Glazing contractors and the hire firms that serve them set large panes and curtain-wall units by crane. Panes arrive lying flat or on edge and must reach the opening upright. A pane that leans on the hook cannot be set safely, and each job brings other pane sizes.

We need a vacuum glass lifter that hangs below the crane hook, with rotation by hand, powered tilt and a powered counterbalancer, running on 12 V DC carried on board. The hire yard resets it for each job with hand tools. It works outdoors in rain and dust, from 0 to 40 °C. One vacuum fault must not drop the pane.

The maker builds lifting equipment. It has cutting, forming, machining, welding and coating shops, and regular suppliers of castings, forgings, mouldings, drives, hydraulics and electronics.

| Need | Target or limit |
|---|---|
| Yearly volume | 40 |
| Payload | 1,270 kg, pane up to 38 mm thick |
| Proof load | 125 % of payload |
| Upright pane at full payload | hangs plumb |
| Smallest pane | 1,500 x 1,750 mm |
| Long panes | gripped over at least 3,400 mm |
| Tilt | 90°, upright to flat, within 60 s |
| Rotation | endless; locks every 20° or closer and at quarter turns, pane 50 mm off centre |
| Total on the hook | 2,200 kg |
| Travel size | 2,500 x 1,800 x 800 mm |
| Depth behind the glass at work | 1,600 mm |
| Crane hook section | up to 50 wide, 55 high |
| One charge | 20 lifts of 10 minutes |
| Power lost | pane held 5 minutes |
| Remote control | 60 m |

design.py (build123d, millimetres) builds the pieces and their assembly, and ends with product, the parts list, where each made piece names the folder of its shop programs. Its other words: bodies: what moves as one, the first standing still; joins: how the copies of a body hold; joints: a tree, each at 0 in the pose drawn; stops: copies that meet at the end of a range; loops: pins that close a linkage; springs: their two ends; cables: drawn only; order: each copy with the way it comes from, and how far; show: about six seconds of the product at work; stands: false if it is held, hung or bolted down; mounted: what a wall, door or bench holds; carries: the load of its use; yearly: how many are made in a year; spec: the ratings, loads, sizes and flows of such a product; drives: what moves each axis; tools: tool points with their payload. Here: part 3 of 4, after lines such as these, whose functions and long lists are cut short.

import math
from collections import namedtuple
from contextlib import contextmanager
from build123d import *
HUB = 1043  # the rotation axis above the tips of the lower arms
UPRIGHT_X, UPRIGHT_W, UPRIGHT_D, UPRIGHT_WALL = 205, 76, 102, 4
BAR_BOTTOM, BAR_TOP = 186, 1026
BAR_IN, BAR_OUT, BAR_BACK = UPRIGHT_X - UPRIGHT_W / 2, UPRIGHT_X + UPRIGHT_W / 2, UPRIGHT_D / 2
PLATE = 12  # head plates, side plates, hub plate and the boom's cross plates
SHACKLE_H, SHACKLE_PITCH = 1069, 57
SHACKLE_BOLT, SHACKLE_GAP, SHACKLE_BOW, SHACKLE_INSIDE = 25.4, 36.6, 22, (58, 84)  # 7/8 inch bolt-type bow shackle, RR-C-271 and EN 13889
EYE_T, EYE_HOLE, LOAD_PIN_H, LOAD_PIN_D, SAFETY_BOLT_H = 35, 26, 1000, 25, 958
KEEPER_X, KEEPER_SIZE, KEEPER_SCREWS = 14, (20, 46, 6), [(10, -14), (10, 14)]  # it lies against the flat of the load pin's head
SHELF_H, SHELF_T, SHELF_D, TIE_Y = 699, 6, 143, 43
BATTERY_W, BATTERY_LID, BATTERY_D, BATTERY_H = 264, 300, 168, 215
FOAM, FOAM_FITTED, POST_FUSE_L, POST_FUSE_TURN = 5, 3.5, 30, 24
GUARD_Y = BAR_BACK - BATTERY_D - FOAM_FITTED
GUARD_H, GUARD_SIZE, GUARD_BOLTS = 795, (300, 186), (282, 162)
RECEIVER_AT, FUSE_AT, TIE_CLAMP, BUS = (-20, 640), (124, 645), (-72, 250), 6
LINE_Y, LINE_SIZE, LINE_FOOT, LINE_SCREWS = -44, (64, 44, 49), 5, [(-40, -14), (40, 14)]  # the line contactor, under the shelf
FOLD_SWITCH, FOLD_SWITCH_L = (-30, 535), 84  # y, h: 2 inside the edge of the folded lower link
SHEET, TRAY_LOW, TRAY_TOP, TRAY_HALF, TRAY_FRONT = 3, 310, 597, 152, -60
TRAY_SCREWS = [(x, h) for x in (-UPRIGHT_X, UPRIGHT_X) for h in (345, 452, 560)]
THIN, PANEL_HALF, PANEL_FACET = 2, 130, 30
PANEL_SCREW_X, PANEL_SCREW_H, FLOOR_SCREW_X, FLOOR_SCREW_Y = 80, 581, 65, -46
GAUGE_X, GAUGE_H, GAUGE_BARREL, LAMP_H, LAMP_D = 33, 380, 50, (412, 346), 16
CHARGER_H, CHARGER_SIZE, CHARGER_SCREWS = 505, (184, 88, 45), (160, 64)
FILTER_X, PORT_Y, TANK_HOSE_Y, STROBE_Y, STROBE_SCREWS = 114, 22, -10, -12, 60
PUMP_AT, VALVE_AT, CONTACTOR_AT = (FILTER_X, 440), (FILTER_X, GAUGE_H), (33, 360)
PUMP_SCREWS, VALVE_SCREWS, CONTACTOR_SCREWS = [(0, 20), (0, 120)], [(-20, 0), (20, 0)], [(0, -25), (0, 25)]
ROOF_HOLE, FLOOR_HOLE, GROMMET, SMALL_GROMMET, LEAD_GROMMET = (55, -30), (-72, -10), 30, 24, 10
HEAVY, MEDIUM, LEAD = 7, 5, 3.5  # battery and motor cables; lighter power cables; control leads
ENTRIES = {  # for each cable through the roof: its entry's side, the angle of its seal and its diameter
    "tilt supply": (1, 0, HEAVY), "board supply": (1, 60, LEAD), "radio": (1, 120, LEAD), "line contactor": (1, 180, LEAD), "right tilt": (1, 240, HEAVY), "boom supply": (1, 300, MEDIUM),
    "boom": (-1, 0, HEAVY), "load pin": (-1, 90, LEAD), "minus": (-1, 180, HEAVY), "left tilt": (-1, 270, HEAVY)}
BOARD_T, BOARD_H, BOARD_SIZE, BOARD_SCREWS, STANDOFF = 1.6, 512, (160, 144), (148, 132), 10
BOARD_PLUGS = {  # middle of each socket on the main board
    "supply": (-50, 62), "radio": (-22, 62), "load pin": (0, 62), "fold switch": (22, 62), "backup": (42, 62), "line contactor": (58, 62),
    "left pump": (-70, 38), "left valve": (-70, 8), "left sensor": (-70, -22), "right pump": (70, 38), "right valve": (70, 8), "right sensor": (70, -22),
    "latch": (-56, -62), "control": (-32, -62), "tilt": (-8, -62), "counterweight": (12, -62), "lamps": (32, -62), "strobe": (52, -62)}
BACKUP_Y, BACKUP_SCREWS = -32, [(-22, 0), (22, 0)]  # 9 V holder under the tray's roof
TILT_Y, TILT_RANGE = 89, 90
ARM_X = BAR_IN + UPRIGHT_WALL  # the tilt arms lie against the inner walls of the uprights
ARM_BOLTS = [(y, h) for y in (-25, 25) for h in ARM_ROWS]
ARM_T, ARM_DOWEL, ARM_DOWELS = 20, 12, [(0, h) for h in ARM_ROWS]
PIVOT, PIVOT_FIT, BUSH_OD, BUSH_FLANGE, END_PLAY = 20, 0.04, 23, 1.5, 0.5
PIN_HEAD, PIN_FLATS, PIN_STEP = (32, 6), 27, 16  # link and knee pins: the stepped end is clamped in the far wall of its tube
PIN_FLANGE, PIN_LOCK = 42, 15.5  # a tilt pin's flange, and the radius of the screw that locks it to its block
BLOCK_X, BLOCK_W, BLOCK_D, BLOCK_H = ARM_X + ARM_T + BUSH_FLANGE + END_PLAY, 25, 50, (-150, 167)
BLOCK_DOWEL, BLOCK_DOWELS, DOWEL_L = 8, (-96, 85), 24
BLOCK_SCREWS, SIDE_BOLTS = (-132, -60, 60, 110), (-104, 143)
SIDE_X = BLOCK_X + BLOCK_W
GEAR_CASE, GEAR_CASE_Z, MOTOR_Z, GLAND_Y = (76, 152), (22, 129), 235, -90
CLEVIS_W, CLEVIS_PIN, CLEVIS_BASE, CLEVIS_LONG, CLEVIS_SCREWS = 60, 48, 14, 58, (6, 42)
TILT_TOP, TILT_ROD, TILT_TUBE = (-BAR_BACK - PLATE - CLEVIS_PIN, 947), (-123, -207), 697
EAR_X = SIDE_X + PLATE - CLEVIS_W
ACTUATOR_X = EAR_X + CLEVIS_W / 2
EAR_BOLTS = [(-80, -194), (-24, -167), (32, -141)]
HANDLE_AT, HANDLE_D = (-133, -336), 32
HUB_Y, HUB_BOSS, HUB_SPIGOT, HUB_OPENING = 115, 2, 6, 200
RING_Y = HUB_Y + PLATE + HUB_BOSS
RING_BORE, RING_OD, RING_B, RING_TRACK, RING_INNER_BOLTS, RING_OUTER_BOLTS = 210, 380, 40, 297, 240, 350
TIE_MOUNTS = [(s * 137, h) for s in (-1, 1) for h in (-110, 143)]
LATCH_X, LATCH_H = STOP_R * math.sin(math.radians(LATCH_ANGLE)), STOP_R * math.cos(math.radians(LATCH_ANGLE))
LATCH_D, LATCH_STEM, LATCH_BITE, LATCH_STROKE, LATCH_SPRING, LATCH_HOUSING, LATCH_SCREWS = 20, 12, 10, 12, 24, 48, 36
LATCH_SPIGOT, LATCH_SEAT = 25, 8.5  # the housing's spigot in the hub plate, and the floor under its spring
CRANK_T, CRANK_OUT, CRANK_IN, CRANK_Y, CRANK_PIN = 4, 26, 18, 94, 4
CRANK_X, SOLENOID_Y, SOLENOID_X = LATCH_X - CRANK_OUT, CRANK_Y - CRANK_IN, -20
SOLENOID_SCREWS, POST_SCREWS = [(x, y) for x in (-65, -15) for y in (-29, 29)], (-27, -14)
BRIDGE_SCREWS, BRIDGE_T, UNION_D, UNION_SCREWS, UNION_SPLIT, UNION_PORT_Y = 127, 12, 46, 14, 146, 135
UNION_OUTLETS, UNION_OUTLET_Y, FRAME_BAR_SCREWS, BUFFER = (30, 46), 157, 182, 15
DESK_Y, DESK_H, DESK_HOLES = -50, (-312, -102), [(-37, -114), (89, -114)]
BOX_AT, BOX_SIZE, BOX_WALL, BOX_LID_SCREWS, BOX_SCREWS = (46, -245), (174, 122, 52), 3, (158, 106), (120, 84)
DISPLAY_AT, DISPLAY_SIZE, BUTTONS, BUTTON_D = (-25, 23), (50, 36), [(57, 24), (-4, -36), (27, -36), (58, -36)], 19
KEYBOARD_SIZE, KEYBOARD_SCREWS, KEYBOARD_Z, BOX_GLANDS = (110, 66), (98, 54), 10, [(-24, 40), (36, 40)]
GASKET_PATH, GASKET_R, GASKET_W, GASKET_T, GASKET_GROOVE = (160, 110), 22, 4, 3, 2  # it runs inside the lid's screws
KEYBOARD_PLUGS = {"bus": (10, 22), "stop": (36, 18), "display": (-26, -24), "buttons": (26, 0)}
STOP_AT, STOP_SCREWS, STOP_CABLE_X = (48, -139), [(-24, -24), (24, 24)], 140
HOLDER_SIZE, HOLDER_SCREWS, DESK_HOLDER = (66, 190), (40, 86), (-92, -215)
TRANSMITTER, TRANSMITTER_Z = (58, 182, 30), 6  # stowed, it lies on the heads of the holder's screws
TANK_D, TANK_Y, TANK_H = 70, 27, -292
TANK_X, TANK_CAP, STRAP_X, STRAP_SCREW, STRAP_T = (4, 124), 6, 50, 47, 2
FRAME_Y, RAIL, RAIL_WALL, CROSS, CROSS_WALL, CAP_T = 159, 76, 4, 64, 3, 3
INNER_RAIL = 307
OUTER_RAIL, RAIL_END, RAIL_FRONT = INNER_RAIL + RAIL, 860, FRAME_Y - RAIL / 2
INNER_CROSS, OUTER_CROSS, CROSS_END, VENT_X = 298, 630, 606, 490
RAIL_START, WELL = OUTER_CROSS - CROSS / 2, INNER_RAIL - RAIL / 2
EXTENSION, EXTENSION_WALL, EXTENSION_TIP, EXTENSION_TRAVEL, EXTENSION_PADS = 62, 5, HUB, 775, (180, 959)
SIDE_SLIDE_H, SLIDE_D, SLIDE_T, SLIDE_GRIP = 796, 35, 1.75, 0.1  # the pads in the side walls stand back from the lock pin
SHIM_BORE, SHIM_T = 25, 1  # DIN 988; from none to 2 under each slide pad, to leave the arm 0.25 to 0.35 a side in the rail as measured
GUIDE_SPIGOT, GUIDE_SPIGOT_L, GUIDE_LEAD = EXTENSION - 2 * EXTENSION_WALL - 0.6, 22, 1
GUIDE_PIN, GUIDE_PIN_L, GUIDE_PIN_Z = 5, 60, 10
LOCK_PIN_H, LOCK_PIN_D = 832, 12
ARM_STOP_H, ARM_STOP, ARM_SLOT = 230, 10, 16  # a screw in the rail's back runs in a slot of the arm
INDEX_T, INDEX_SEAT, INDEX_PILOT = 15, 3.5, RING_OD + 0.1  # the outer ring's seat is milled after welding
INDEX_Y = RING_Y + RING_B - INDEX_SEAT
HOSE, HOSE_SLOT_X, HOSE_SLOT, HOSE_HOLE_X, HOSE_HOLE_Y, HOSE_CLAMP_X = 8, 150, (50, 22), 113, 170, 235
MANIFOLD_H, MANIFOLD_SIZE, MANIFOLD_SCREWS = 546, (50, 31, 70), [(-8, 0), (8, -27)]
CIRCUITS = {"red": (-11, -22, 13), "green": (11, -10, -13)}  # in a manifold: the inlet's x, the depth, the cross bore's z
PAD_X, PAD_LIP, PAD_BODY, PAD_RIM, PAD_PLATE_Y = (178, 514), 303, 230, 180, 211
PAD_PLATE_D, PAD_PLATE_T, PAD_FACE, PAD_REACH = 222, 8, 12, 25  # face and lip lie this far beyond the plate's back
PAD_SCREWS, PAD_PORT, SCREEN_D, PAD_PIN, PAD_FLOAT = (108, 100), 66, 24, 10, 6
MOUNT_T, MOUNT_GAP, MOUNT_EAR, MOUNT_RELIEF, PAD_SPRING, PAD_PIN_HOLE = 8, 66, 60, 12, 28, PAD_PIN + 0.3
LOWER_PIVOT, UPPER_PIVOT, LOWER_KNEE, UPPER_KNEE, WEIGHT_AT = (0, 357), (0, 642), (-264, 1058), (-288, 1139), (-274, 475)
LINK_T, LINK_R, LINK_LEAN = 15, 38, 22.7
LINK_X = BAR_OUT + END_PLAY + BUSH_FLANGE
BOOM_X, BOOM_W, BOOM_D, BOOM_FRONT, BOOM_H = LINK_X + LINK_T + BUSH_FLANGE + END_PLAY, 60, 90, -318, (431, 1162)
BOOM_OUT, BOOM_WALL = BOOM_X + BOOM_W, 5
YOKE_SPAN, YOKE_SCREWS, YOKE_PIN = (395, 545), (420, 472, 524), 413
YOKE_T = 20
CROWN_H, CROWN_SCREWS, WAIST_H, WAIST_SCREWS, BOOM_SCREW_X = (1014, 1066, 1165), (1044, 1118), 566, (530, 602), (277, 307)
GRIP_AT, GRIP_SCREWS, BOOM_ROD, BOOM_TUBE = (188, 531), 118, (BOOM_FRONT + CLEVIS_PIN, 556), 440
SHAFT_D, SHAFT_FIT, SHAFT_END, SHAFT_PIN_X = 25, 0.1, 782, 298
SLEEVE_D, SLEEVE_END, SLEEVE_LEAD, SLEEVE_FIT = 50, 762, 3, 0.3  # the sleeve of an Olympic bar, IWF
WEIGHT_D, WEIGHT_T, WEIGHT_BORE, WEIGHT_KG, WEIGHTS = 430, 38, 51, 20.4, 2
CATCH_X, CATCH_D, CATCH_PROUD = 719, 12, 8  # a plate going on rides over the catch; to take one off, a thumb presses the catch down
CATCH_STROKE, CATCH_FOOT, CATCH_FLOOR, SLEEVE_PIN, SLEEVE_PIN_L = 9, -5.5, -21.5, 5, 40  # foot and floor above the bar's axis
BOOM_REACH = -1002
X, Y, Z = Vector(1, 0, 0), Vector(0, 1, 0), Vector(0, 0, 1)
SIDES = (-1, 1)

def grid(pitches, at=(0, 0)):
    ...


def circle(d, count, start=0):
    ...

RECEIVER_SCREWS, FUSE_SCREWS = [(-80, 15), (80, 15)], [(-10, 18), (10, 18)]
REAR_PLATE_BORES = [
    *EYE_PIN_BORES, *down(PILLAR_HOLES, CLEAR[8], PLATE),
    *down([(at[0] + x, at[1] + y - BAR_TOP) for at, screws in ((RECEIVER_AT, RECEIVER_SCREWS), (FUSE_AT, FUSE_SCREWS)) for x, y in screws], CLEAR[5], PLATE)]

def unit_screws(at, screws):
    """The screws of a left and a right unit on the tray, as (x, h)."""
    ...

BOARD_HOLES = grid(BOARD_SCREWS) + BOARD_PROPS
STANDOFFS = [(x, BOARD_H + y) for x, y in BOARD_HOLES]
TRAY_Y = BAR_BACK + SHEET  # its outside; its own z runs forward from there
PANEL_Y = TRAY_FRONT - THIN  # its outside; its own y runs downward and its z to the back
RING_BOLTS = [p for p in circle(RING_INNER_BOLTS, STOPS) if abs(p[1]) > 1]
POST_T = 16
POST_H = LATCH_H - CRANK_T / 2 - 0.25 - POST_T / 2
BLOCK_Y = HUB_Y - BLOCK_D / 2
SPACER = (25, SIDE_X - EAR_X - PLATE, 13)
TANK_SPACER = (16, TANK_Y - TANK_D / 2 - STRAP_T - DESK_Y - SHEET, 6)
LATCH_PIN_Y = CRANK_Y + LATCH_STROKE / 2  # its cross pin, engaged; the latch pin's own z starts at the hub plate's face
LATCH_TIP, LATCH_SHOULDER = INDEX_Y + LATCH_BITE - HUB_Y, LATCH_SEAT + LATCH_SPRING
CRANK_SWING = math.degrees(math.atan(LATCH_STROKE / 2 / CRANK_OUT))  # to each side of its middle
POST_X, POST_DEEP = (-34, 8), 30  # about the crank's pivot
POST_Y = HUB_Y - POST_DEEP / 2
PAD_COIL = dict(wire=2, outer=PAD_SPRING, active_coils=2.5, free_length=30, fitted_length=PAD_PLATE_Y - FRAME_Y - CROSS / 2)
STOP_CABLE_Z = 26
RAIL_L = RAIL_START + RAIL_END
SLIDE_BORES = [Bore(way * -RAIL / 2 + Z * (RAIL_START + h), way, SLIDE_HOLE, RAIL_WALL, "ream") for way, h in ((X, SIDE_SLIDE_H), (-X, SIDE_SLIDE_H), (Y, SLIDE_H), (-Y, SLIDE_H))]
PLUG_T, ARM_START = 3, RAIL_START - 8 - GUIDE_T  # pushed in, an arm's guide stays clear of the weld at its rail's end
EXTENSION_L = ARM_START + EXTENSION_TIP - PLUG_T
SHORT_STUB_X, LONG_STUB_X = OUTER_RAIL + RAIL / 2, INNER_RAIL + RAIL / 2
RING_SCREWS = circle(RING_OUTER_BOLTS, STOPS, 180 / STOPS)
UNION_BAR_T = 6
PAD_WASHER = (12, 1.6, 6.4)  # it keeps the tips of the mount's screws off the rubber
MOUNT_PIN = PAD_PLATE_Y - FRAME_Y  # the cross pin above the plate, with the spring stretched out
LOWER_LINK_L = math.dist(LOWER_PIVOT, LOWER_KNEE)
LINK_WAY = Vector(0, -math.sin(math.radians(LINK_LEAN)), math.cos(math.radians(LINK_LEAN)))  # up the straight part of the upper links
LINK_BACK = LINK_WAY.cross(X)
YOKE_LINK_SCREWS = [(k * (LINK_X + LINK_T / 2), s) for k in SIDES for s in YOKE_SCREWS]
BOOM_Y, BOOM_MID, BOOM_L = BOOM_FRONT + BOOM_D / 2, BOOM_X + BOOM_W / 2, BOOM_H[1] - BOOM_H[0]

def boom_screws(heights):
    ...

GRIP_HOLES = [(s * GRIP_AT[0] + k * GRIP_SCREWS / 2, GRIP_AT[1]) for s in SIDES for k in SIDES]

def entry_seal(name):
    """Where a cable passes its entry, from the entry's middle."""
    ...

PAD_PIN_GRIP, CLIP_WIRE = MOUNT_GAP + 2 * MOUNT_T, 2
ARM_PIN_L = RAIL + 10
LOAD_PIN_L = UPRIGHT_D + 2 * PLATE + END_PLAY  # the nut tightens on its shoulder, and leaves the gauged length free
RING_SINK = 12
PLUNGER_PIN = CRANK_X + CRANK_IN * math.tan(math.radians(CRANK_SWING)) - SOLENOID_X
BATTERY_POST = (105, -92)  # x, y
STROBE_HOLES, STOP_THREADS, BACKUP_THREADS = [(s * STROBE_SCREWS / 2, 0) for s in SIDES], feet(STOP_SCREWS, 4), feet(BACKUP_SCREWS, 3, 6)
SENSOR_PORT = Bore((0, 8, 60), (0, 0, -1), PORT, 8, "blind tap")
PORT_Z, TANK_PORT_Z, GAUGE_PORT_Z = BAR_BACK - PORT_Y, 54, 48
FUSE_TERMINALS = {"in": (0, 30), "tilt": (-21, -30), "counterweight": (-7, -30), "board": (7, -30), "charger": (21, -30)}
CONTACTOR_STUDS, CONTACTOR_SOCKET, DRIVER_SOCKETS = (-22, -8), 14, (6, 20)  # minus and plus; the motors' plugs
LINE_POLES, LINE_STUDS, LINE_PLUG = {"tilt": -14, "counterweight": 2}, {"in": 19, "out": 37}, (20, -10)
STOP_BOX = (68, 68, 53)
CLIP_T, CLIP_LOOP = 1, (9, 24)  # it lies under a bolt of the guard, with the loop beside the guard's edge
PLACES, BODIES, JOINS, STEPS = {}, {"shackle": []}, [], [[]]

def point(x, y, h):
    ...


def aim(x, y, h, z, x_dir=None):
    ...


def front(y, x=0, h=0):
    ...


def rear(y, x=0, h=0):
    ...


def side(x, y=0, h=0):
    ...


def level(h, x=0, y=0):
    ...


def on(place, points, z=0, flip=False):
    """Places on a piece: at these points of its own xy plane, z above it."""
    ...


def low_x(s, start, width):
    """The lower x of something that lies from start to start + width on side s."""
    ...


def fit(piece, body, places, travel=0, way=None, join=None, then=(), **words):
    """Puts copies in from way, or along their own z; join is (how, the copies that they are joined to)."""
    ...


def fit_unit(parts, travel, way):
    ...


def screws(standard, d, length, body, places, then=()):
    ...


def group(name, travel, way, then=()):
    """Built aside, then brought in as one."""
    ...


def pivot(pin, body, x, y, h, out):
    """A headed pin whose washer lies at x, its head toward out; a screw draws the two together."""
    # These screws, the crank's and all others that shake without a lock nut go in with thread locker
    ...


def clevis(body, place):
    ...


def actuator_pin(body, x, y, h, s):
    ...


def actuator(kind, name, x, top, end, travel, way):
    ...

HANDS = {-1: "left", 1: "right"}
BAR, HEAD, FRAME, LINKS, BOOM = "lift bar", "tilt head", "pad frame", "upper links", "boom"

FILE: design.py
HALVES = [Location(), Pos(0, 0, HUB) * Rot(0, 180, 0) * Pos(0, 0, -HUB)]  # the pad frame is the same when turned half round
YOKE_AT = Vector(0, *UPPER_PIVOT) + LINK_BACK * LINK_R
BOOM_TOP = tuple(YOKE_AT + LINK_WAY * YOKE_PIN - LINK_BACK * CLEVIS_PIN)[1:]
RAILS = [(half, x) for half in HALVES for x in (-INNER_RAIL, OUTER_RAIL)]

PADS = [half * aim(x, PAD_PLATE_Y, -h, Y, X * turn) for half in HALVES for h, turn in ((INNER_CROSS, 1), (OUTER_CROSS, -1)) for x in (-PAD_X[1], -PAD_X[0], *PAD_X)]


def build_lift_bar():
    uprights = [fit("Left upright", BAR, level(BAR_BOTTOM, -UPRIGHT_X)), fit("Right upright", BAR, level(BAR_BOTTOM, UPRIGHT_X), 20, X)]
    fit("Lower tie", BAR, front(TIE_Y, 0, BAR_BOTTOM), 120, Y, ("weld", *uprights))  # all welds are MIG fillets
    fit("Battery shelf", BAR, level(SHELF_H), 180, -Y, ("weld", *uprights))
    fit("Rear head plate", BAR, front(BAR_BACK + PLATE, 0, BAR_TOP), 20, Y, ("weld", *uprights))
    fit("Front head plate", BAR, front(-BAR_BACK, 0, BAR_TOP), 20, -Y, ("weld", *uprights))
    for s, upright in zip(SIDES, uprights):
        fit("Upright plug", BAR, level(BAR_TOP, s * UPRIGHT_X), 15, join=("press", upright))
        with group(f"{HANDS[s]} tilt arm", 160, -Z):
            arm = fit("Tilt arm", BAR, side(low_x(s, ARM_X, ARM_T)))
            fit("Tilt bush", BAR, aim(s * (ARM_X + ARM_T), TILT_Y, 0, X * s), ARM_T + 2, join=("press", arm))
        fit("Arm dowel", BAR, [aim(s * (BAR_IN + DOWEL_L), y, h, X * -s) for y, h in ARM_DOWELS], DOWEL_L + 1, join=("press", arm))
        screws("ISO4017", 12, 25, BAR, [aim(s * BAR_IN, y, h, X * -s) for y, h in ARM_BOLTS])
        clevis(BAR, front(-BAR_BACK - PLATE, s * ACTUATOR_X, TILT_TOP[1]))
        actuator("Tilt", f"{HANDS[s]} tilt", s * ACTUATOR_X, TILT_TOP, TILT_ROD, 60, -Y)
        actuator_pin(BAR, s * ACTUATOR_X, *TILT_TOP, s)
    fit("Fold switch", BAR, aim(BAR_OUT, *FOLD_SWITCH, X), FOLD_SWITCH_L + 1)
    fit("Switch nut", BAR, aim(BAR_IN, *FOLD_SWITCH, -X), 10)
    with group("lift eye", 100, Z):
        fit("Lift eye", BAR, side(-EYE_T / 2, 0, SHACKLE_H))
        fit("Bolt sleeve", BAR, rear(-BAR_BACK, 0, SAFETY_BOLT_H), UPRIGHT_D + 1)
    fit("Load pin", BAR, front(-BAR_BACK - PLATE, 0, LOAD_PIN_H), 155)
    keeper = front(-BAR_BACK - PLATE, KEEPER_X, LOAD_PIN_H)
    fit("Keeper", BAR, keeper, 16)
    screws("ISO4762", 5, 16, BAR, on(keeper, KEEPER_SCREWS, KEEPER_SIZE[2]))
    screws("ISO4017", 16, 150, BAR, front(-BAR_BACK - PLATE, 0, SAFETY_BOLT_H))
    for y, h in ((LOAD_PIN_L - BAR_BACK - PLATE, LOAD_PIN_H), (BAR_BACK + PLATE, SAFETY_BOLT_H)):
        fit("Washer M16", BAR, rear(y, 0, h), 28)
        fit("Lock nut M16", BAR, rear(y + 3, 0, h), 26)
    fit("Shackle", "shackle", level(SHACKLE_H), 70)
    outside = SHACKLE_GAP / 2 + SHACKLE_BOW + 2
    fit("Shackle bolt", "shackle", aim(-outside, 0, SHACKLE_H, -X), 125)
    fit("Shackle nut", "shackle", aim(outside, 0, SHACKLE_H, X), 32)


def build_links():
    for s in SIDES:
        for piece, body, foot, knee, way in (("Lower link", f"{HANDS[s]} lower link", LOWER_PIVOT, LOWER_KNEE, Vector(0, *LOWER_KNEE) - Vector(0, *LOWER_PIVOT)),
                                             ("Upper link", LINKS, UPPER_PIVOT, UPPER_KNEE, LINK_WAY)):
            with group(f"{HANDS[s]} {piece.lower()}", 20, X * s):
                link = fit(piece, body, aim(low_x(s, LINK_X, LINK_T), *foot, X, way))
                fit("Link bush", body, aim(s * LINK_X, *foot, X * -s), 18, join=("press", link))
                fit("Link bush", body, aim(s * (LINK_X + LINK_T), *knee, X * s), 18, join=("press", link))
            pivot("Link pin", BAR, s * BAR_IN, *foot, X * s)


def build_equipment():
    for piece, at, holes in (("Radio receiver", RECEIVER_AT, RECEIVER_SCREWS), ("Fuse block", FUSE_AT, FUSE_SCREWS)):
        fit(piece, BAR, front(BAR_BACK, *at), 120)
        screws("ISO4762", 5, 20, BAR, on(front(BAR_BACK, *at), holes, -PLATE, True))
    line = aim(0, LINE_Y, SHELF_H, -Z, X)
    fit("Line contactor", BAR, line, 10)
    screws("ISO7380", 5, 10, BAR, on(line, LINE_SCREWS, LINE_FOOT))
    tray, inside = front(TRAY_Y), front(BAR_BACK)
    with group("equipment tray", 125, Y):
        name = fit("Equipment tray", BAR, tray)
        fit("Standoff", BAR, on(tray, STANDOFFS), 12, Y, ("press", name))  # standoffs and nuts clinch themselves into the sheet
        fit("Clinch nut M5", BAR, [rear(TRAY_FRONT + SHEET, s * PANEL_SCREW_X, PANEL_SCREW_H) for s in SIDES], 4, join=("press", name))
        for d, x, y in ((5, FLOOR_SCREW_X, FLOOR_SCREW_Y), (4, STROBE_SCREWS / 2, STROBE_Y)):
            fit(f"Clinch nut M{d}", BAR, [level(TRAY_LOW + SHEET, s * x, y) for s in SIDES], 4, join=("press", name))
        fit("Small grommet", BAR, [aim(s * FILTER_X, TANK_HOSE_Y, TRAY_LOW, -Z) for s in SIDES], 8, join=("snap", name))
        for s, hand in HANDS.items():
            fit(f"{hand.title()} cable entry", BAR, level(TRAY_TOP, s * ROOF_HOLE[0], ROOF_HOLE[1]), 8, join=("snap", name))
        fit("Grommet", BAR, aim(*FLOOR_HOLE, TRAY_LOW, -Z), 8, join=("snap", name))
        board = front(TRAY_Y - STANDOFF, 0, BOARD_H)
        under_lip = [Z * -20, Y * -120]
        fit("Main board", BAR, board, 20, then=under_lip)
        screws("ISO4762", 3, 8, BAR, on(board, BOARD_HOLES, BOARD_T), [Y * -20, *under_lip])
        for pieces, at, holes in ((["Pump"] * 2, PUMP_AT, PUMP_SCREWS), (["Valve"] * 2, VALVE_AT, VALVE_SCREWS), (["Tilt driver", "Contactor"], CONTACTOR_AT, CONTACTOR_SCREWS)):
            for piece, place in zip(pieces, on(inside, unit_screws(at, [(0, 0)]))):
                fit(piece, BAR, place, 16, then=under_lip if piece == "Pump" else ())
            screws("ISO7380", 5, 10, BAR, on(tray, unit_screws(at, holes), flip=True))
        fit("Vacuum sensor", BAR, on(inside, unit_screws(VALVE_AT, [SENSOR_PORT.at[:2]]), SENSOR_PORT.at[2]), 10)
        for k, s in enumerate(SIDES, 1):
            fit("Barb cap", BAR, aim(s * (FILTER_X + 35), BAR_BACK - GAUGE_PORT_Z, GAUGE_H, X * s), 8, join=("press", f"Valve-{k}"))
        backup = aim(0, BACKUP_Y, TRAY_TOP - SHEET, -Z, X)
        fit("Backup battery", BAR, backup, 30)
        screws("ISO4762", 3, 8, BAR, on(backup, BACKUP_SCREWS, -SHEET, True))
    screws("ISO7380", 4, 8, BAR, on(tray, TRAY_SCREWS, flip=True))
    for s in SIDES:
        fit("Filter", BAR, aim(s * FILTER_X, PORT_Y, TRAY_LOW, Z, X * s), 24, -Z)
        fit("Panel nut M16", BAR, level(TRAY_LOW + SHEET, s * FILTER_X, PORT_Y), 19)
    strobe = aim(0, STROBE_Y, TRAY_LOW, -Z, X)
    fit("Strobe", BAR, strobe, 20)
    screws("ISO4762", 4, 16, BAR, on(strobe, STROBE_HOLES, 10))
    with group("gauge panel", 60, -Y):
        fit("Gauge panel", BAR, rear(PANEL_Y))
        for s in SIDES:
            gauge = fit_unit([(piece, BAR, front(PANEL_Y, s * GAUGE_X, GAUGE_H)) for piece in ("Gauge", "Gauge dial", "Gauge needle")], 45, -Y)
            JOINS.extend([[*gauge[:2], "glue"], [*gauge[1:], "press"]])  # the gauge is sold whole and its needle turns
            fit("Gauge ring nut", BAR, rear(TRAY_FRONT, s * GAUGE_X, GAUGE_H), 42)
        for piece, h in zip(("Ready lamp", "Lift lamp"), LAMP_H):
            fit(piece, BAR, front(PANEL_Y, 0, h), 28)
            fit("Panel nut M16", BAR, rear(TRAY_FRONT, 0, h), 26)
        fit("Charger", BAR, front(PANEL_Y, 0, CHARGER_H), 20)
        screws("ISO4762", 4, 8, BAR, on(rear(TRAY_FRONT, 0, CHARGER_H), grid(CHARGER_SCREWS)))
    screws("ISO7380", 5, 10, BAR, [front(PANEL_Y, s * PANEL_SCREW_X, PANEL_SCREW_H) for s in SIDES])
    screws("ISO7380", 5, 10, BAR, [aim(s * FLOOR_SCREW_X, FLOOR_SCREW_Y, TRAY_LOW - THIN, -Z) for s in SIDES])
    fit("Guard pillar", BAR, on(front(BAR_BACK, 0, GUARD_H), grid(GUARD_BOLTS)), 180)
    screws("ISO7380", 8, 25, BAR, on(rear(BAR_BACK + PLATE, 0, GUARD_H), grid(GUARD_BOLTS)))
    battery = fit("Battery", BAR, level(SHELF_H + SHELF_T, 0, BAR_BACK - BATTERY_D / 2), 180, -Y)
    fit("Post fuse", BAR, level(SHELF_H + SHELF_T + BATTERY_H + 1, *BATTERY_POST) * Rot(0, 0, POST_FUSE_TURN), 20, join=("clamp", battery))
    guard = front(GUARD_Y, 0, GUARD_H)
    with group("battery guard", 20, -Y):
        name = fit("Battery guard", BAR, guard)
        fit("Battery pad", BAR, rear(GUARD_Y, 0, GUARD_H), 10, join=("glue", name))  # squeezed 30 %
    low, high = ([(s * GUARD_BOLTS[0] / 2, k * GUARD_BOLTS[1] / 2) for s in SIDES] for k in SIDES)
    fit("Cable clip", BAR, [place * Rot(0, 0, turn) for place, turn in zip(on(guard, low, SHEET), (180, 0))], 10)
    screws("ISO4017", 8, 16, BAR, on(guard, low, SHEET + CLIP_T) + on(guard, high, SHEET))
    clamp = front(TIE_Y - SHELF_T, *TIE_CLAMP)
    fit("Cable clamp", BAR, clamp, 15)
    screws("ISO7380", 3, 16, BAR, clamp * Pos(0, 0, 11))


def weld_pad_frame():
    def along(half, x, h, s=1):
        return half * aim(x, FRAME_Y, -h, X * s, Z * -s)

    def out(half, way):
        return way if half is HALVES[0] else -way

    index = fit("Index plate", FRAME, rear(INDEX_Y))
    inner = [fit("Inner cross tube", FRAME, along(half, -WELL, INNER_CROSS), 20, out(half, -Z), ("weld", index)) for half in HALVES]
    rails = [fit("Rail", FRAME, half * level(-RAIL_START, -INNER_RAIL, FRAME_Y), 20, out(half, -X), ("weld", index, *inner)) for half in HALVES]
    outer = [fit("Outer cross tube", FRAME, along(half, -WELL - RAIL, OUTER_CROSS), 20, out(half, -Z), ("weld", *rails)) for half in HALVES]
    flanks = [fit("Rail", FRAME, HALVES[k] * level(-RAIL_START, OUTER_RAIL, FRAME_Y), 20, out(HALVES[k], X), ("weld", rails[1 - k])) for k in (0, 1)]
    JOINS.extend([flanks[1 - k], outer[k], "weld"] for k in (0, 1))
    for k, half in enumerate(HALVES):
        for h in (INNER_CROSS, OUTER_CROSS):
            for s in SIDES:
                long = h == OUTER_CROSS and s > 0
                seats = (rails[1 - k], flanks[k]) if long else (flanks[k if s > 0 else 1 - k],)
                stub = fit("Long stub" if long else "Short stub", FRAME, along(half, s * (LONG_STUB_X if long else SHORT_STUB_X), h, s), 20, join=("weld", *seats))
                fit("Stub cap", FRAME, along(half, s * (CROSS_END - CAP_T), h, s), 10, join=("weld", stub))


def build_hub():
    hub = rear(HUB_Y)
    fit("Hub plate", HEAD, hub)
    for s in SIDES:
        x = s * (BLOCK_X + BLOCK_W / 2)
        block = fit("Tilt block", HEAD, level(0, x, BLOCK_Y), 20, -Y)
        fit("Block dowel", HEAD, [rear(HUB_Y + PLATE - DOWEL_L, x, h) for h in BLOCK_DOWELS], DOWEL_L + 1, join=("press", block))
        screws("ISO4762", 12, 35, HEAD, [rear(HUB_Y + PLATE, x, h) for h in BLOCK_SCREWS])
    latch = rear(HUB_Y, LATCH_X, LATCH_H)
    with group("latch", 35, Y):
        fit("Latch housing", HEAD, latch)
        fit("Latch spring", HEAD, latch * Pos(0, 0, LATCH_SEAT), 42)
        pin = fit("Latch pin", "latch pin", latch, 70)
        fit("E-clip", "latch pin", latch * Pos(0, 0, -1.1), 18, -X, ("snap", pin))
    screws("ISO4762", 6, 25, HEAD, on(latch, circle(LATCH_SCREWS, 4, 45), flip=True))
    fit("Tie mount", HEAD, on(front(HUB_Y), TIE_MOUNTS), 10)  # the hoses are tied to them
    screws("ISO7380", 4, 10, HEAD, on(front(HUB_Y), TIE_MOUNTS, 3))
    fit("Crank post", HEAD, level(POST_H, CRANK_X, POST_Y), 20, -Y)
    screws("ISO4762", 5, 40, HEAD, [front(HUB_Y - POST_DEEP, CRANK_X + x, POST_H) for x in POST_SCREWS])
    fit("Latch crank", "latch crank", level(LATCH_H - CRANK_T / 2, CRANK_X, CRANK_Y) * Rot(0, 0, CRANK_SWING), 40, -Y)
    fit("Crank screw", HEAD, level(POST_H + POST_T / 2, CRANK_X, CRANK_Y), 18)
    fit("Dowel", "latch pin", level(LATCH_H - LATCH_STEM / 2, LATCH_X, LATCH_PIN_Y), 14, join=("press", pin))
    coil = front(HUB_Y, SOLENOID_X, LATCH_H)
    plunger = fit_unit([("Solenoid", HEAD, coil), ("Solenoid plunger", "plunger", coil)], 40, -Y)[1]
    fit("Dowel", "plunger", level(LATCH_H - LATCH_STEM / 2, SOLENOID_X + PLUNGER_PIN, SOLENOID_Y), 14, join=("press", plunger))
    screws("ISO4762", 5, 16, HEAD, on(coil, SOLENOID_SCREWS, 4))
    fit("Bridge", HEAD, aim(0, HUB_Y - BRIDGE_T / 2, 0, X, -Z), 20, -Y)
    screws("ISO4762", 6, 25, HEAD, [front(HUB_Y - BRIDGE_T, s * BRIDGE_SCREWS) for s in SIDES])
    fit_unit([("Union stator", HEAD, hub), ("Union rotor", FRAME, hub)], 30, Y)
    screws("ISO4762", 5, 20, HEAD, [front(HUB_Y - BRIDGE_T, s * UNION_SCREWS) for s in SIDES])
    for s in SIDES:
        fit("Elbow", HEAD, aim(0, UNION_PORT_Y, s * UNION_D / 2, Z * s, X * -s), 8)


def build_frame():
    weld_pad_frame()
    for k, half in enumerate(HALVES, 1):
        holes = [half * level(CROSS / 2 - INNER_CROSS, s * HOSE_HOLE_X, HOSE_HOLE_Y) for s in SIDES]
        fit("Small grommet", FRAME, holes, 8, join=("snap", f"Inner cross tube-{k}"))
    build_pads()
    fit_unit([("Slewing outer ring", FRAME, rear(RING_Y)), ("Slewing inner ring", HEAD, rear(RING_Y))], 50, -Y)
    screws("ISO4762", 12, 40, FRAME, on(rear(RING_Y), RING_SCREWS, RING_SINK, True))
    with group("hub", 80, -Y):
        build_hub()
    screws("ISO4017", 12, 35, HEAD, on(front(HUB_Y), RING_BOLTS))
    bar, studs = rear(INDEX_Y + INDEX_T), [(0, s * UNION_SCREWS) for s in SIDES]
    fit("Union buffer", FRAME, on(bar, studs, -BUFFER), 12)
    fit("Union bar", FRAME, bar, 12)
    screws("ISO7380", 8, 16, FRAME, on(bar, [(0, s * FRAME_BAR_SCREWS) for s in SIDES], UNION_BAR_T))
    fit("Nut M4", FRAME, on(bar, studs, UNION_BAR_T), 6)
    w, t, long = MANIFOLD_SIZE
    for k, (half, x) in enumerate(RAILS):
        block = half * level(-MANIFOLD_H, x, RAIL_FRONT)
        with group(f"manifold {k + 1}", 20, -Y):
            fit("Manifold", FRAME, block)
            fit("Hose fitting", FRAME, [block * Pos(u, y, long / 2) for u, y, z in CIRCUITS.values()], 8)
            for s in SIDES:
                fit("Coupler", FRAME, [block * Pos(s * w / 2, y, z) * Rot(0, s * 90, 0) for u, y, z in CIRCUITS.values()], 8)
        screws("ISO4762", 4, 35, FRAME, [block * Pos(u, -t, z) * Rot(90, 0, 0) for u, z in MANIFOLD_SCREWS])
    clamps = [aim(s * HOSE_CLAMP_X, FRAME_Y - CROSS / 2, k * INNER_CROSS, -Y, Z) for s in SIDES for k in SIDES]
    fit("Hose clamp", FRAME, clamps, 15)
    screws("ISO7380", 3, 16, FRAME, [place * Pos(0, 0, 11) for place in clamps])


def build_controls():
    desk, face = rear(DESK_Y), front(DESK_Y)
    name = fit("Control panel", HEAD, desk)
    fit("Clinch nut M4", HEAD, on(face, grid(HOLDER_SCREWS, DESK_HOLDER) + grid(BOX_SCREWS, BOX_AT), -SHEET, True), 4, join=("press", name))
    fit("Clinch nut M5", HEAD, on(face, [(s * STRAP_X, TANK_H + STRAP_SCREW) for s in SIDES]), 4, join=("press", name))
    fit("Lead grommet", HEAD, front(DESK_Y, STOP_CABLE_X, STOP_AT[1]), 8, join=("snap", name))
    holder = front(DESK_Y, *DESK_HOLDER)
    fit("Transmitter holder", HEAD, holder, 10)
    screws("ISO4762", 4, 8, HEAD, on(holder, grid(HOLDER_SCREWS), THIN))
    stop = front(DESK_Y, *STOP_AT)
    fit_unit([("Stop box", HEAD, stop), ("Stop button", HEAD, stop * Pos(0, 0, STOP_BOX[2])), ("Stop gland", HEAD, stop * Pos(STOP_BOX[0] / 2, 0, STOP_CABLE_Z) * Rot(0, 90, 0))], 10, -Y)
    screws("ISO4762", 4, 10, HEAD, on(stop, STOP_SCREWS, -SHEET, True))
    box = front(DESK_Y, *BOX_AT)
    with group("control box", 20, -Y):
        name = fit("Control box", HEAD, box)
        fit("Insert", HEAD, on(box, grid(BOX_LID_SCREWS), BOX_SIZE[2]), 10, join=("press", name))  # knurled, and melted in
        fit("Lid gasket", HEAD, box * Pos(0, 0, BOX_SIZE[2] - GASKET_GROOVE), 5, join=("glue", name))  # squeezed 33 %
        fit("Cable gland", HEAD, on(box, BOX_GLANDS, flip=True), 10)
        fit("Gland nut", HEAD, on(box, BOX_GLANDS, BOX_WALL), 7)
    screws("ISO4762", 4, 8, HEAD, on(box, grid(BOX_SCREWS), BOX_WALL))
    fit("Control board", HEAD, box * Pos(0, 0, KEYBOARD_Z), 50)
    fit("Tapping screw", HEAD, on(box, grid(KEYBOARD_SCREWS), KEYBOARD_Z + BOARD_T), 11)
    lid = box * Pos(0, 0, BOX_SIZE[2])
    with group("control lid", 35, -Y):
        name = fit("Control lid", HEAD, lid)
        fit("Display", HEAD, on(lid, [DISPLAY_AT]), 6, Y, ("glue", name))  # on its adhesive gasket
        fit("Button", HEAD, on(lid, BUTTONS, SHEET), 32)
        fit("Panel nut M19", HEAD, on(lid, BUTTONS, flip=True), 30)
    screws("ISO7380", 4, 10, HEAD, on(lid, grid(BOX_LID_SCREWS), SHEET))
    for s in SIDES:
        fit("Tank spacer", HEAD, rear(DESK_Y + SHEET, s * STRAP_X, TANK_H + STRAP_SCREW), 10)
        strap = rear(DESK_Y + SHEET + TANK_SPACER[1], s * STRAP_X, TANK_H)
        with group(f"{HANDS[s]} tank", 20, Y):
            shell = fit("Tank shell", HEAD, aim(s * (TANK_X[0] + TANK_CAP), TANK_Y, TANK_H, X * s))
            fit("Tank end", HEAD, aim(s * (TANK_X[0] + TANK_CAP), TANK_Y, TANK_H, X * -s), 10, join=("weld", shell))
            fit("Tank port end", HEAD, aim(s * (TANK_X[1] - TANK_CAP), TANK_Y, TANK_H, X * s, Y), 10, join=("weld", shell))
            fit("Tank strap", HEAD, strap, 90, X * s, ("clamp", shell))
            fit("Elbow", HEAD, aim(s * TANK_X[1], TANK_Y, TANK_H, X * s, Z), 8)
        screws("ISO4762", 5, 45, HEAD, on(strap, [(0, -STRAP_SCREW)], SHEET))


def build_tilt():
    for s in SIDES:
        pivot("Tilt pin", HEAD, s * (ARM_X - END_PLAY), TILT_Y, 0, X * s)
        screws("ISO4762", 5, 12, HEAD, aim(s * (SIDE_X + PIN_HEAD[1]), TILT_Y, PIN_LOCK, X * s))
        fit("Side plate", HEAD, side(low_x(s, SIDE_X, PLATE)), 20, X * s)
        screws("ISO4017", 16, 35, HEAD, [aim(s * (SIDE_X + PLATE), TILT_Y, h, X * s) for h in SIDE_BOLTS])
    with group("controls", 140, -Y):
        build_controls()
    for s in SIDES:
        fit("Ear spacer", HEAD, [side(low_x(s, EAR_X + PLATE, SPACER[1]), y, h) for y, h in EAR_BOLTS], 250, -Z)
        fit("Ear", HEAD, side(low_x(s, EAR_X, PLATE)), 160, -Y)
        for y, h in EAR_BOLTS:
            fit("Lock nut M12", HEAD, aim(s * (EAR_X - SHEET * (y > DESK_Y)), y, h, X * -s), -30 - h, Z, then=[Y * -250])
            screws("ISO4017", 12, 80, HEAD, aim(s * (SIDE_X + PLATE), y, h, X * s))
        actuator_pin(HEAD, s * ACTUATOR_X, *TILT_ROD, s)
    fit("Handle", HEAD, side(-SIDE_X, *HANDLE_AT), 60, -Y)
    for s in SIDES:
        screws("ISO7380", 8, 30, HEAD, aim(s * (SIDE_X + PLATE), *HANDLE_AT, X * s))
    stowed = front(DESK_Y - TRANSMITTER_Z, DESK_HOLDER[0], DESK_HOLDER[1] - HOLDER_SIZE[1] / 2 + THIN)
    knob = stowed * Pos(0, TRANSMITTER[1], TRANSMITTER[2] / 2) * Rot(-90, 0, 0)
    JOINS.append([fit_unit([("Transmitter", HEAD, stowed), ("Transmitter stop", HEAD, knob)], 25, Z)[0], "Transmitter holder-1", "rests"])


def build_pads():
    for k, pad in enumerate(PADS):
        body, mount = f"pad {k + 1}", pad * Rot(180, 0, 0)
        with group(body, 75, Y):
            insert = fit("Pad plate", body, pad)
            rubber = fit("Pad", body, pad, 30, join=("overmould", insert))
            fit("Pad screen", body, pad * Pos(0, PAD_PORT, PAD_PLATE_T), 6, join=("press", rubber))
            fit("Pad mount", body, mount, 10)
            fit("Washer M6", body, on(mount, grid(PAD_SCREWS), MOUNT_T), 4)
            screws("ISO7380", 6, 16, body, on(mount, grid(PAD_SCREWS), MOUNT_T + PAD_WASHER[1]))
            fit("Elbow", body, mount * Pos(0, -PAD_PORT, 0) * Rot(0, 0, -90), 8)
            fit("Pad spring", body, mount, 70, join=("press", rubber))
        by_hub = k % 8 in (1, 2)  # these pins are drawn away from the index plate
        place = pad * Rot(0, 0, 180 * by_hub) * Pos(0, -PAD_PIN_GRIP / 2, -MOUNT_PIN) * Rot(90, 0, 0)
        pin = fit("Pad pin", FRAME, place, PAD_PIN_GRIP + 10)
        fit("Pad clip", FRAME, place, 18, Plane(place).x_dir, ("snap", pin))


def build_arms():
    for k, (half, x) in enumerate(RAILS):
        rail, place = (half * level(-start, x, FRAME_Y) for start in (RAIL_START, ARM_START))
        for n, bore in enumerate(SLIDE_BORES, 1):
            seat = rail * Plane(bore.at + bore.along * (RAIL_WALL + SHIM_T), z_dir=bore.along).location
            with group(f"slide pad {n} of arm {k + 1}", RAIL_WALL + 2, Plane(seat).z_dir, [Plane(rail).z_dir * (RAIL_END - SIDE_SLIDE_H + SLIDE_D)]):
                pad = fit("Slide pad", FRAME, seat)
                fit("Slide shim", FRAME, seat * Rot(180, 0, 0), RAIL_WALL + 2)
            JOINS.append([pad, f"Rail-{PLACES['Rail'].index(rail) + 1}", "press"])
        with group(f"arm {k + 1}", RAIL_L + 10, Plane(place).z_dir):
            arm = fit("Extension arm", f"arm {k + 1}", place)
            fit("Arm guide", f"arm {k + 1}", place, GUIDE_SPIGOT_L + 2, -Plane(place).z_dir)
            fit("Guide pin", f"arm {k + 1}", place * Pos(-GUIDE_PIN_L / 2, 0, GUIDE_PIN_Z) * Rot(0, 90, 0), EXTENSION + 2, join=("press", arm))
            fit("Arm plug", f"arm {k + 1}", place * Pos(0, 0, EXTENSION_L), 15, join=("press", arm))
        screws("ISO7380", ARM_STOP, 16, FRAME, half * rear(FRAME_Y + RAIL / 2, x, ARM_STOP_H))
        at = (half * Pos(point(x, FRAME_Y, LOCK_PIN_H))).position
        out = -X if k == 0 else X
        fit("Arm pin", f"arm pin {k + 1}", Plane(at + out * RAIL / 2, x_dir=Z, z_dir=out).location, ARM_PIN_L + 2)

def build_boom():
    yoke = aim(*YOKE_AT, LINK_BACK * -1, X)
    with group("yoke", 5, LINK_BACK, [LINK_WAY * 700]):
        fit("Yoke plate", LINKS, yoke * Pos(0, 0, -YOKE_T))
        clevis(LINKS, yoke * Pos(0, YOKE_PIN, 0))
        actuator("Boom", "boom actuator", 0, BOOM_TOP, BOOM_ROD, 60, -Y)
        actuator_pin(LINKS, 0, *BOOM_TOP, 1)
    screws("ISO4762", 6, 35, LINKS, on(yoke, YOKE_LINK_SCREWS, -YOKE_T, True))
    waist = front(BOOM_FRONT, 0, WAIST_H)
    with group("waist", 120, -Y):
        fit("Waist plate", BOOM, waist)
        clevis(BOOM, rear(BOOM_FRONT, 0, BOOM_ROD[1]))
        fit("Transmitter holder", BOOM, waist * Pos(0, 0, PLATE), 10)
        screws("ISO4762", 4, 10, BOOM, on(waist, grid(HOLDER_SCREWS), PLATE + THIN))
        fit("Grip", BOOM, [front(BOOM_FRONT - PLATE, s * GRIP_AT[0], GRIP_AT[1]) for s in SIDES], 10)
        screws("ISO4762", 6, 20, BOOM, on(front(BOOM_FRONT), GRIP_HOLES, PLATE + 10))
    actuator_pin(BOOM, 0, *BOOM_ROD, 1)
    for s in SIDES:
        with group(f"{HANDS[s]} boom tube", 80, X * s):
            tube = fit(f"{HANDS[s].title()} boom tube", BOOM, level(BOOM_H[0], s * BOOM_MID, BOOM_Y))
            for h, way in zip(BOOM_H, (-Z, Z)):
                fit("Boom plug", BOOM, aim(s * BOOM_MID, BOOM_Y, h, way, X), 15, join=("press", tube))
    screws("ISO7380", 5, 20, BOOM, on(front(BOOM_FRONT), boom_screws(WAIST_SCREWS), PLATE))
    fit("Crown plate", BOOM, front(BOOM_FRONT, 0, CROWN_H[0]), 10)
    screws("ISO7380", 5, 20, BOOM, on(front(BOOM_FRONT), boom_screws(CROWN_SCREWS), PLATE))
    for s in SIDES:
        for knee in (UPPER_KNEE, LOWER_KNEE):
            pivot("Knee pin", BOOM, s * BOOM_OUT, *knee, X * -s)

        def bar(x):
            return aim(s * x, *WEIGHT_AT, X * s, Z)

        with group(f"{HANDS[s]} weight bar", 70, X * s):
            fit("Weight shaft", BOOM, bar(BOOM_X))
            sleeve = fit("Weight sleeve", BOOM, bar(BOOM_OUT), 465)
            fit("Catch spring", BOOM, level(WEIGHT_AT[1] + CATCH_FLOOR, s * CATCH_X, WEIGHT_AT[0]), 50)
            catch = fit("Weight catch", f"{HANDS[s]} catch", aim(s * CATCH_X, *WEIGHT_AT, Z, X * s), 35)
            fit("Sleeve pin", BOOM, front(WEIGHT_AT[0] + SLEEVE_PIN_L / 2, s * CATCH_X, WEIGHT_AT[1]), 48, join=("press", sleeve))
        fit("Bar pin", BOOM, front(BOOM_FRONT, s * SHAFT_PIN_X, WEIGHT_AT[1]), 102, join=("snap", f"{HANDS[s].title()} boom tube-1"))
        pressed, sag = {catch: Z * -CATCH_STROKE}, Pos(0, 0, (SLEEVE_D - WEIGHT_BORE) / 2)
        for k in range(WEIGHTS):
            fit("Weight plate", BOOM, sag * bar(BOOM_OUT + k * WEIGHT_T) * Rot(0, 0, 90 + 90 * s), 465, join=("rests", sleeve), aside=pressed)
        fit("Weight collar", BOOM, bar(BOOM_OUT + WEIGHTS * WEIGHT_T), 390, join=("clamp", sleeve), aside=pressed)


build_lift_bar()
build_links()
build_equipment()
with group("pad frame", 80, Y):
    build_frame()
build_tilt()
build_arms()
build_boom()


# ---------------------------------------------------------------- motion

def turn(p, about, degrees):
    """A point (y, h) turned about the x axis through another."""
    v = Vector(p[0] - about[0], p[1] - about[1]).rotate(Axis.Z, degrees)
    return about[0] + v.X, about[1] + v.Y


def bearing(a, b):
    return math.degrees(math.atan2(b[1] - a[1], b[0] - a[0]))


def swing(a, b, a0, b0):
    """How far the line a0 b0 has turned to lie along a b."""
    return (bearing(a, b) - bearing(a0, b0) + 180) % 360 - 180


def boom_pose(lean):
    """The counterbalancer with its upper links swung out by lean."""
    knee, top = turn(UPPER_KNEE, UPPER_PIVOT, lean), turn(BOOM_TOP, UPPER_PIVOT, lean)
    span, pins = math.dist(LOWER_PIVOT, knee), math.dist(UPPER_KNEE, LOWER_KNEE)
    lower = swing(LOWER_PIVOT, knee, LOWER_PIVOT, LOWER_KNEE) + math.degrees(math.acos((span ** 2 + LOWER_LINK_L ** 2 - pins ** 2) / (2 * span * LOWER_LINK_L))) * KNEE_SIDE
    boom = swing(knee, turn(LOWER_KNEE, LOWER_PIVOT, lower), UPPER_KNEE, LOWER_KNEE)
    rod, bars = (turn((p[0] + knee[0] - UPPER_KNEE[0], p[1] + knee[1] - UPPER_KNEE[1]), knee, boom) for p in (BOOM_ROD, WEIGHT_AT))
    return dict(lean=lean, lower=lower, boom=boom - lean, case=swing(top, rod, BOOM_TOP, BOOM_ROD) - lean, stroke=math.dist(top, rod) - math.dist(BOOM_TOP, BOOM_ROD), reach=bars[0])


KNEE_SIDE = math.copysign(1, swing(LOWER_PIVOT, LOWER_KNEE, LOWER_PIVOT, UPPER_KNEE))
BOOM_POSES = [pose for pose in (boom_pose(k / 10) for k in range(280)) if pose["reach"] >= BOOM_REACH]
BOOM_STROKE = round(BOOM_POSES[-1]["stroke"])
TILT_STROKE = math.ceil(10 * (math.dist(TILT_TOP, TILT_ROD) - math.dist(TILT_TOP, turn(TILT_ROD, (TILT_Y, 0), -TILT_RANGE)))) / 10
PLUNGER_STROKE = round(LATCH_STROKE * CRANK_IN / CRANK_OUT, 2)


def joint(name, kind, parent, child, at, axis, limits=None, **words):
    return {"name": name, "type": kind, "on": parent, "moves": child, "at": at, "axis": axis, **({"range": limits} if limits else {}), **words}


def boom_range(key):
    return [round(f(pose[key] for pose in BOOM_POSES), 2) for f in (min, max)]


def between(a, b):
    return (Vector(0, *b) - Vector(0, *a)).normalized()


CRANK_AT = point(CRANK_X, CRANK_Y, LATCH_H)
JOINTS = [
    joint("hang", "hinge", "shackle", BAR, point(0, 0, SHACKLE_H), X, [-45, 45], holds_by="load"),  # it swings freely, and the shackle may be moved to either end hole
    joint("tilt", "hinge", BAR, HEAD, point(0, TILT_Y, 0), -X, [0, TILT_RANGE], holds_by=["Tilt actuator-1", "Tilt actuator rod-1"]),
    *[j for s, hand in HANDS.items() for j in (
        joint(f"{hand} tilt swing", "hinge", BAR, f"{hand} tilt case", point(s * ACTUATOR_X, *TILT_TOP), -X, [-0.2, 5.5]),
        joint(f"{hand} tilt stroke", "slide", f"{hand} tilt case", f"{hand} tilt rod", point(s * ACTUATOR_X, *TILT_ROD), between(TILT_ROD, TILT_TOP), [0, TILT_STROKE]))],
    joint("latch pull", "slide", HEAD, "plunger", point(SOLENOID_X, SOLENOID_Y, LATCH_H), -X, [0, PLUNGER_STROKE]),
    joint("latch crank", "hinge", HEAD, "latch crank", CRANK_AT, -Z, [0, round(2 * CRANK_SWING, 2)]),
    joint("latch pin", "slide", HEAD, "latch pin", point(LATCH_X, HUB_Y, LATCH_H), -Y, [0, LATCH_STROKE]),
    joint("rotation", "hinge", HEAD, FRAME, point(0, RING_Y + RING_B / 2, 0), Y, after={"latch pull": PLUNGER_STROKE}, holds_by=["Latch pin-1", "Index plate-1"]),
    joint("upper links", "hinge", BAR, LINKS, point(0, *UPPER_PIVOT), X, boom_range("lean")),
    joint("boom", "hinge", LINKS, BOOM, point(0, *UPPER_KNEE), X, boom_range("boom")),
    *[joint(f"{hand} lower link", "hinge", BAR, f"{hand} lower link", point(s * (LINK_X + LINK_T / 2), *LOWER_PIVOT), X, boom_range("lower")) for s, hand in HANDS.items()],
    joint("boom actuator swing", "hinge", LINKS, "boom actuator case", point(0, *BOOM_TOP), X, boom_range("case")),
    joint("counterweight", "slide", "boom actuator case", "boom actuator rod", point(0, *BOOM_ROD), between(BOOM_TOP, BOOM_ROD), [0, BOOM_STROKE]),
    *[joint(f"{hand} catch", "slide", BOOM, f"{hand} catch", point(s * CATCH_X, *WEIGHT_AT), -Z, [0, CATCH_STROKE]) for s, hand in HANDS.items()],
    *[j for k, (arm, pin) in enumerate(zip(PLACES["Extension arm"], PLACES["Arm pin"]), 1) for j in (
        joint(f"arm pin {k}", "slide", FRAME, f"arm pin {k}", pin.position, Plane(pin).z_dir, [0, ARM_PIN_L + 2], loose=True),  # its ball holds it until a hand pulls
        joint(f"arm {k}", "slide", FRAME, f"arm {k}", arm.position, Plane(arm).z_dir, [0, EXTENSION_TRAVEL], after={f"arm pin {k}": ARM_PIN_L + 2},
              holds_by=[f"Arm pin-{k}", f"Extension arm-{k}"]))],
    *[joint(f"pad {k}", "slide", FRAME, f"pad {k}", pad.position, -Y, [0, PAD_FLOAT]) for k, pad in enumerate(PADS, 1)]]  # pads also rock on their pins, and are re-pinned to the arms
LOOPS = [
    *[{"between": [f"{hand} tilt rod", HEAD], "at": point(s * ACTUATOR_X, *TILT_ROD), "axis": X} for s, hand in HANDS.items()],
    *[{"between": [f"{hand} lower link", BOOM], "at": point(s * (LINK_X + LINK_T / 2), *LOWER_KNEE), "axis": X} for s, hand in HANDS.items()],
    {"between": ["boom actuator rod", BOOM], "at": point(0, *BOOM_ROD), "axis": X},
    {"between": ["latch crank", "latch pin"], "type": "slot", "at": point(LATCH_X, LATCH_PIN_Y, LATCH_H), "axis": Z, "along": X.rotate(Axis.Z, CRANK_SWING)},
    {"between": ["latch crank", "plunger"], "type": "slot", "at": point(SOLENOID_X + PLUNGER_PIN, SOLENOID_Y, LATCH_H), "axis": Z, "along": Y.rotate(Axis.Z, CRANK_SWING)}]
SPRINGS = [
    {"copy": "Latch spring-1", "from": [HEAD, point(LATCH_X, HUB_Y + LATCH_SEAT, LATCH_H)], "to": ["latch pin", point(LATCH_X, HUB_Y + LATCH_SHOULDER, LATCH_H)]},
    *[{"copy": f"Catch spring-{k}", "from": [BOOM, point(s * CATCH_X, *WEIGHT_AT) + Z * CATCH_FLOOR], "to": [f"{hand} catch", point(s * CATCH_X, *WEIGHT_AT) + Z * CATCH_FOOT]}
      for k, (s, hand) in enumerate(HANDS.items(), 1)],
    *[{"copy": f"Pad spring-{k}", "from": [f"pad {k}", pad.position], "to": [FRAME, pad.position - Y * PAD_COIL["fitted_length"]]} for k, pad in enumerate(PADS, 1)]]
END_STOPS = [
    *[{"joint": f"pad {k}", "at": at, "between": [f"Pad mount-{k}", f"Pad pin-{k}"]} for k in range(1, len(PADS) + 1) for at in (0, PAD_FLOAT)],
    *[{"joint": f"arm {k}", "at": at, "between": [f"Extension arm-{k}", f"Button screw M10x16-{k}"]} for k in range(1, len(RAILS) + 1) for at in (0, EXTENSION_TRAVEL)],
    *[{"joint": f"{hand} catch", "at": at, "between": [f"Weight catch-{k}", f"Sleeve pin-{k}"]} for k, hand in enumerate(HANDS.values(), 1) for at in (0, CATCH_STROKE)]]


# ---------------------------------------------------------------- cables and hoses

RED, GREEN, BLACK, WHITE = "#a81e2d plastic", "#169a4a plastic", "black rubber", "white plastic"
HOSE_COLOURS = {"green": GREEN, "red": RED}


def lay(body, r, *corners):
    """A run on one body through these (x, y, h), its corners rounded to r, or to what the straights allow."""
    points = [point(*corner) for corner in corners]
    legs = [b - a for a, b in zip(points, points[1:])]
    cuts = [0, *[math.tan(math.radians(a.get_angle(b)) / 2) for a, b in zip(legs, legs[1:])], 0]
    rooms = [leg.length / (a + b or 1) for leg, a, b in zip(legs, cuts, cuts[1:])]
    radii = [0, *[min(r, a, b) for a, b in zip(rooms, rooms[1:])], 0]
    run = []
    for k, leg in enumerate(legs):
        way = leg.normalized()
        start, end = points[k] + way * radii[k] * cuts[k], points[k + 1] - way * radii[k + 1] * cuts[k + 1]
        run += [[body, start, way]] + [[body, end, way]] * ((end - start).length > 2)
    return run


def cable(d, finish, *runs):
    return {"d": d, "finish": finish, "through": [entry for run in runs for entry in run]}


def fixed(d, finish, *corners, body=BAR):
    return cable(d, finish, lay(body, 3.3 * d, *corners))


def gland(kind, k, body):
    """Where the lead leaves an actuator."""
    place = PLACES[kind][k]
    return [[body, (place * Pos(0, GLAND_Y, 14 - GEAR_CASE_Z[0])).position, Plane(place).z_dir]]


def socket(name, y):
    """The mouth of a socket on the main board, and a point straight before it."""
    x, h = BOARD_PLUGS[name][0], BOARD_H + BOARD_PLUGS[name][1]
    return (x, TRAY_Y - STANDOFF - BOARD_T - 7, h), (x, y, h)


def roof(name, *heights):
    """Straight through this cable's seal."""
    seal = entry_seal(name)
    return [(ENTRIES[name][0] * ROOF_HOLE[0] + seal.X, ROOF_HOLE[1] + seal.Y, h) for h in heights]


def pole(name, end):
    """A stud of the line contactor."""
    return LINE_SIZE[0] / 2 + 8, LINE_Y - LINE_POLES[name], SHELF_H - LINE_STUDS[end]


def contactor(s, x, rise, *above):
    """Down onto a terminal of the tilt driver (left) or the counterweight's contactor (right), by way of these (y, h)."""
    return [(s * CONTACTOR_AT[0] + x, y, h) for y, h in (*above, *[(19, CONTACTOR_AT[1] + 43 + up) for up in (rise, 0)])]


MINUS, PLUS = CONTACTOR_STUDS
POST_TOP = SHELF_H + SHELF_T + BATTERY_H + 6
FUSES = {name: (FUSE_AT[0] + x, BAR_BACK - 38, FUSE_AT[1] + y) for name, (x, y) in FUSE_TERMINALS.items()}
CLIP_X = (GUARD_SIZE[0] + CLIP_LOOP[0]) / 2


def battery_lead(s, start, low):
    post = Vector(BATTERY_POST) + Vector(start, 0).rotate(Axis.Z, POST_FUSE_TURN)
    return [(s * post.X, post.Y, POST_TOP), (s * 158, -68, POST_TOP), (s * 158, -24, POST_TOP), (s * 158, -32, low)]


def through_clip(s, out, *heights):
    return [(s * CLIP_X, GUARD_Y - SHEET - out, h) for h in heights]


POWER = [
    fixed(HEAVY, RED, *battery_lead(1, POST_FUSE_L, 670), FUSES["in"]),
    *[fixed(d, RED, FUSES[name], (FUSES[name][0], pole(name, "in")[1], FUSES[name][2]), (FUSES[name][0], *pole(name, "in")[1:]), pole(name, "in"))
      for name, d in (("tilt", HEAVY), ("counterweight", MEDIUM))],
    fixed(HEAVY, RED, pole("tilt", "out"), *roof("tilt supply", pole("tilt", "out")[2], 520), *contactor(-1, PLUS, 36, (-14, 490))),
    fixed(MEDIUM, RED, pole("counterweight", "out"), *roof("boom supply", pole("counterweight", "out")[2], 470), *contactor(1, PLUS, 24, (-6, 432))),
    fixed(LEAD, RED, FUSES["board"], (131, -13, 615), (131, -13, 644), *roof("board supply", 644, 552), (40, -4, 545), *socket("supply", 8)[::-1]),
    fixed(HEAVY, BLACK, *battery_lead(-1, 9, 640), *roof("minus", 640, 520), *contactor(-1, MINUS, 26, (-10, 462))),
    fixed(MEDIUM, BLACK, *[(s * CONTACTOR_AT[0] + MINUS, y, CONTACTOR_AT[1] + 39) for s, y in ((-1, 17), (-1, 1), (1, 1), (1, 17))]),
    fixed(LEAD, BLACK, *socket("supply", 14), (-66, 14, 470), (-66, 19, 425), *contactor(-1, MINUS, 0)[1:]),
    fixed(MEDIUM, WHITE, (112, -82, CHARGER_H), (132, -82, CHARGER_H), (132, -82, 630), *through_clip(-1, 4.5, 650, POST_TOP + 4), (-BATTERY_POST[0] - 7, BATTERY_POST[1] - 5, POST_TOP + 4)),
    fixed(MEDIUM, WHITE, (112, -87, CHARGER_H), (145, -87, CHARGER_H), (145, -87, 610), FUSES["charger"]),
    *[cable(HEAVY, BLACK, gland("Tilt actuator", k, f"{hand} tilt case"),
            lay(BAR, 26, (s * 182, -182, 968), *through_clip(s, 12, 968, 660), (s * 56, -84, 644), *roof(f"{hand} tilt", 640, 500), *contactor(-1, DRIVER_SOCKETS[k], 30, (-34, 462))))
      for k, (s, hand) in enumerate(HANDS.items())],
    cable(HEAVY, BLACK, gland("Boom actuator", 0, "boom actuator case"), [["boom actuator case", point(-40, -245, 1066), -X]],
          lay(BAR, 26, (-138, -150, 860), (-140, -150, 820), *through_clip(-1, 20, 750, 640), (-40, -92, 632), *roof("boom", 632, 560), (-5, -50, 548), *contactor(1, CONTACTOR_SOCKET, 32, (-51, 505), (-51, 440))))]


def unit_leads(s, hand):
    pump, valve, sensor = (socket(f"{hand} {unit}", y) for unit, y in (("pump", 15), ("valve", -21), ("sensor", 8)))
    return [fixed(LEAD, BLACK, *pump, (s * (FILTER_X - 27), *pump[1][1:])),
            fixed(LEAD, BLACK, *valve, (valve[1][0], -21, GAUGE_H - 8), (s * (FILTER_X - 29), -21, GAUGE_H - 8)),
            fixed(LEAD, BLACK, *sensor, (s * 77, -38, 440), (s * FILTER_X, -38, 420), (s * FILTER_X, -38, GAUGE_H + 14))]


BUS_GLAND, STOP_GLAND = [(BOX_AT[0] + x, BOX_AT[1] + y) for x, y in BOX_GLANDS]
KEY_SOCKETS = {name: (BOX_AT[0] + x, DESK_Y - KEYBOARD_Z - BOARD_T - 7, BOX_AT[1] + y) for name, (x, y) in KEYBOARD_PLUGS.items()}
LID_Y = DESK_Y - BOX_SIZE[2]


def key_lead(name, y, *corners):
    x, mouth, h = KEY_SOCKETS[name]
    return [(x, mouth, h), (x, y, h), *corners]


def button_tag(x, y):
    tag = Vector(x, y) + (Vector(KEYBOARD_PLUGS["buttons"]) - Vector(x, y)).normalized() * (BUTTON_D / 2 - 1)
    return BOX_AT[0] + tag.X, -77, BOX_AT[1] + tag.Y


def to_tie_clamp(s):
    x, y = TIE_CLAMP[0] + s * 10, TIE_Y - SHELF_T - BUS / 2 - 0.3
    return [(FLOOR_HOLE[0] + s * 5, FLOOR_HOLE[1] - 1, TRAY_LOW - 14), (x, y, TIE_CLAMP[1] + 24), (x, y, TIE_CLAMP[1] - 25)]
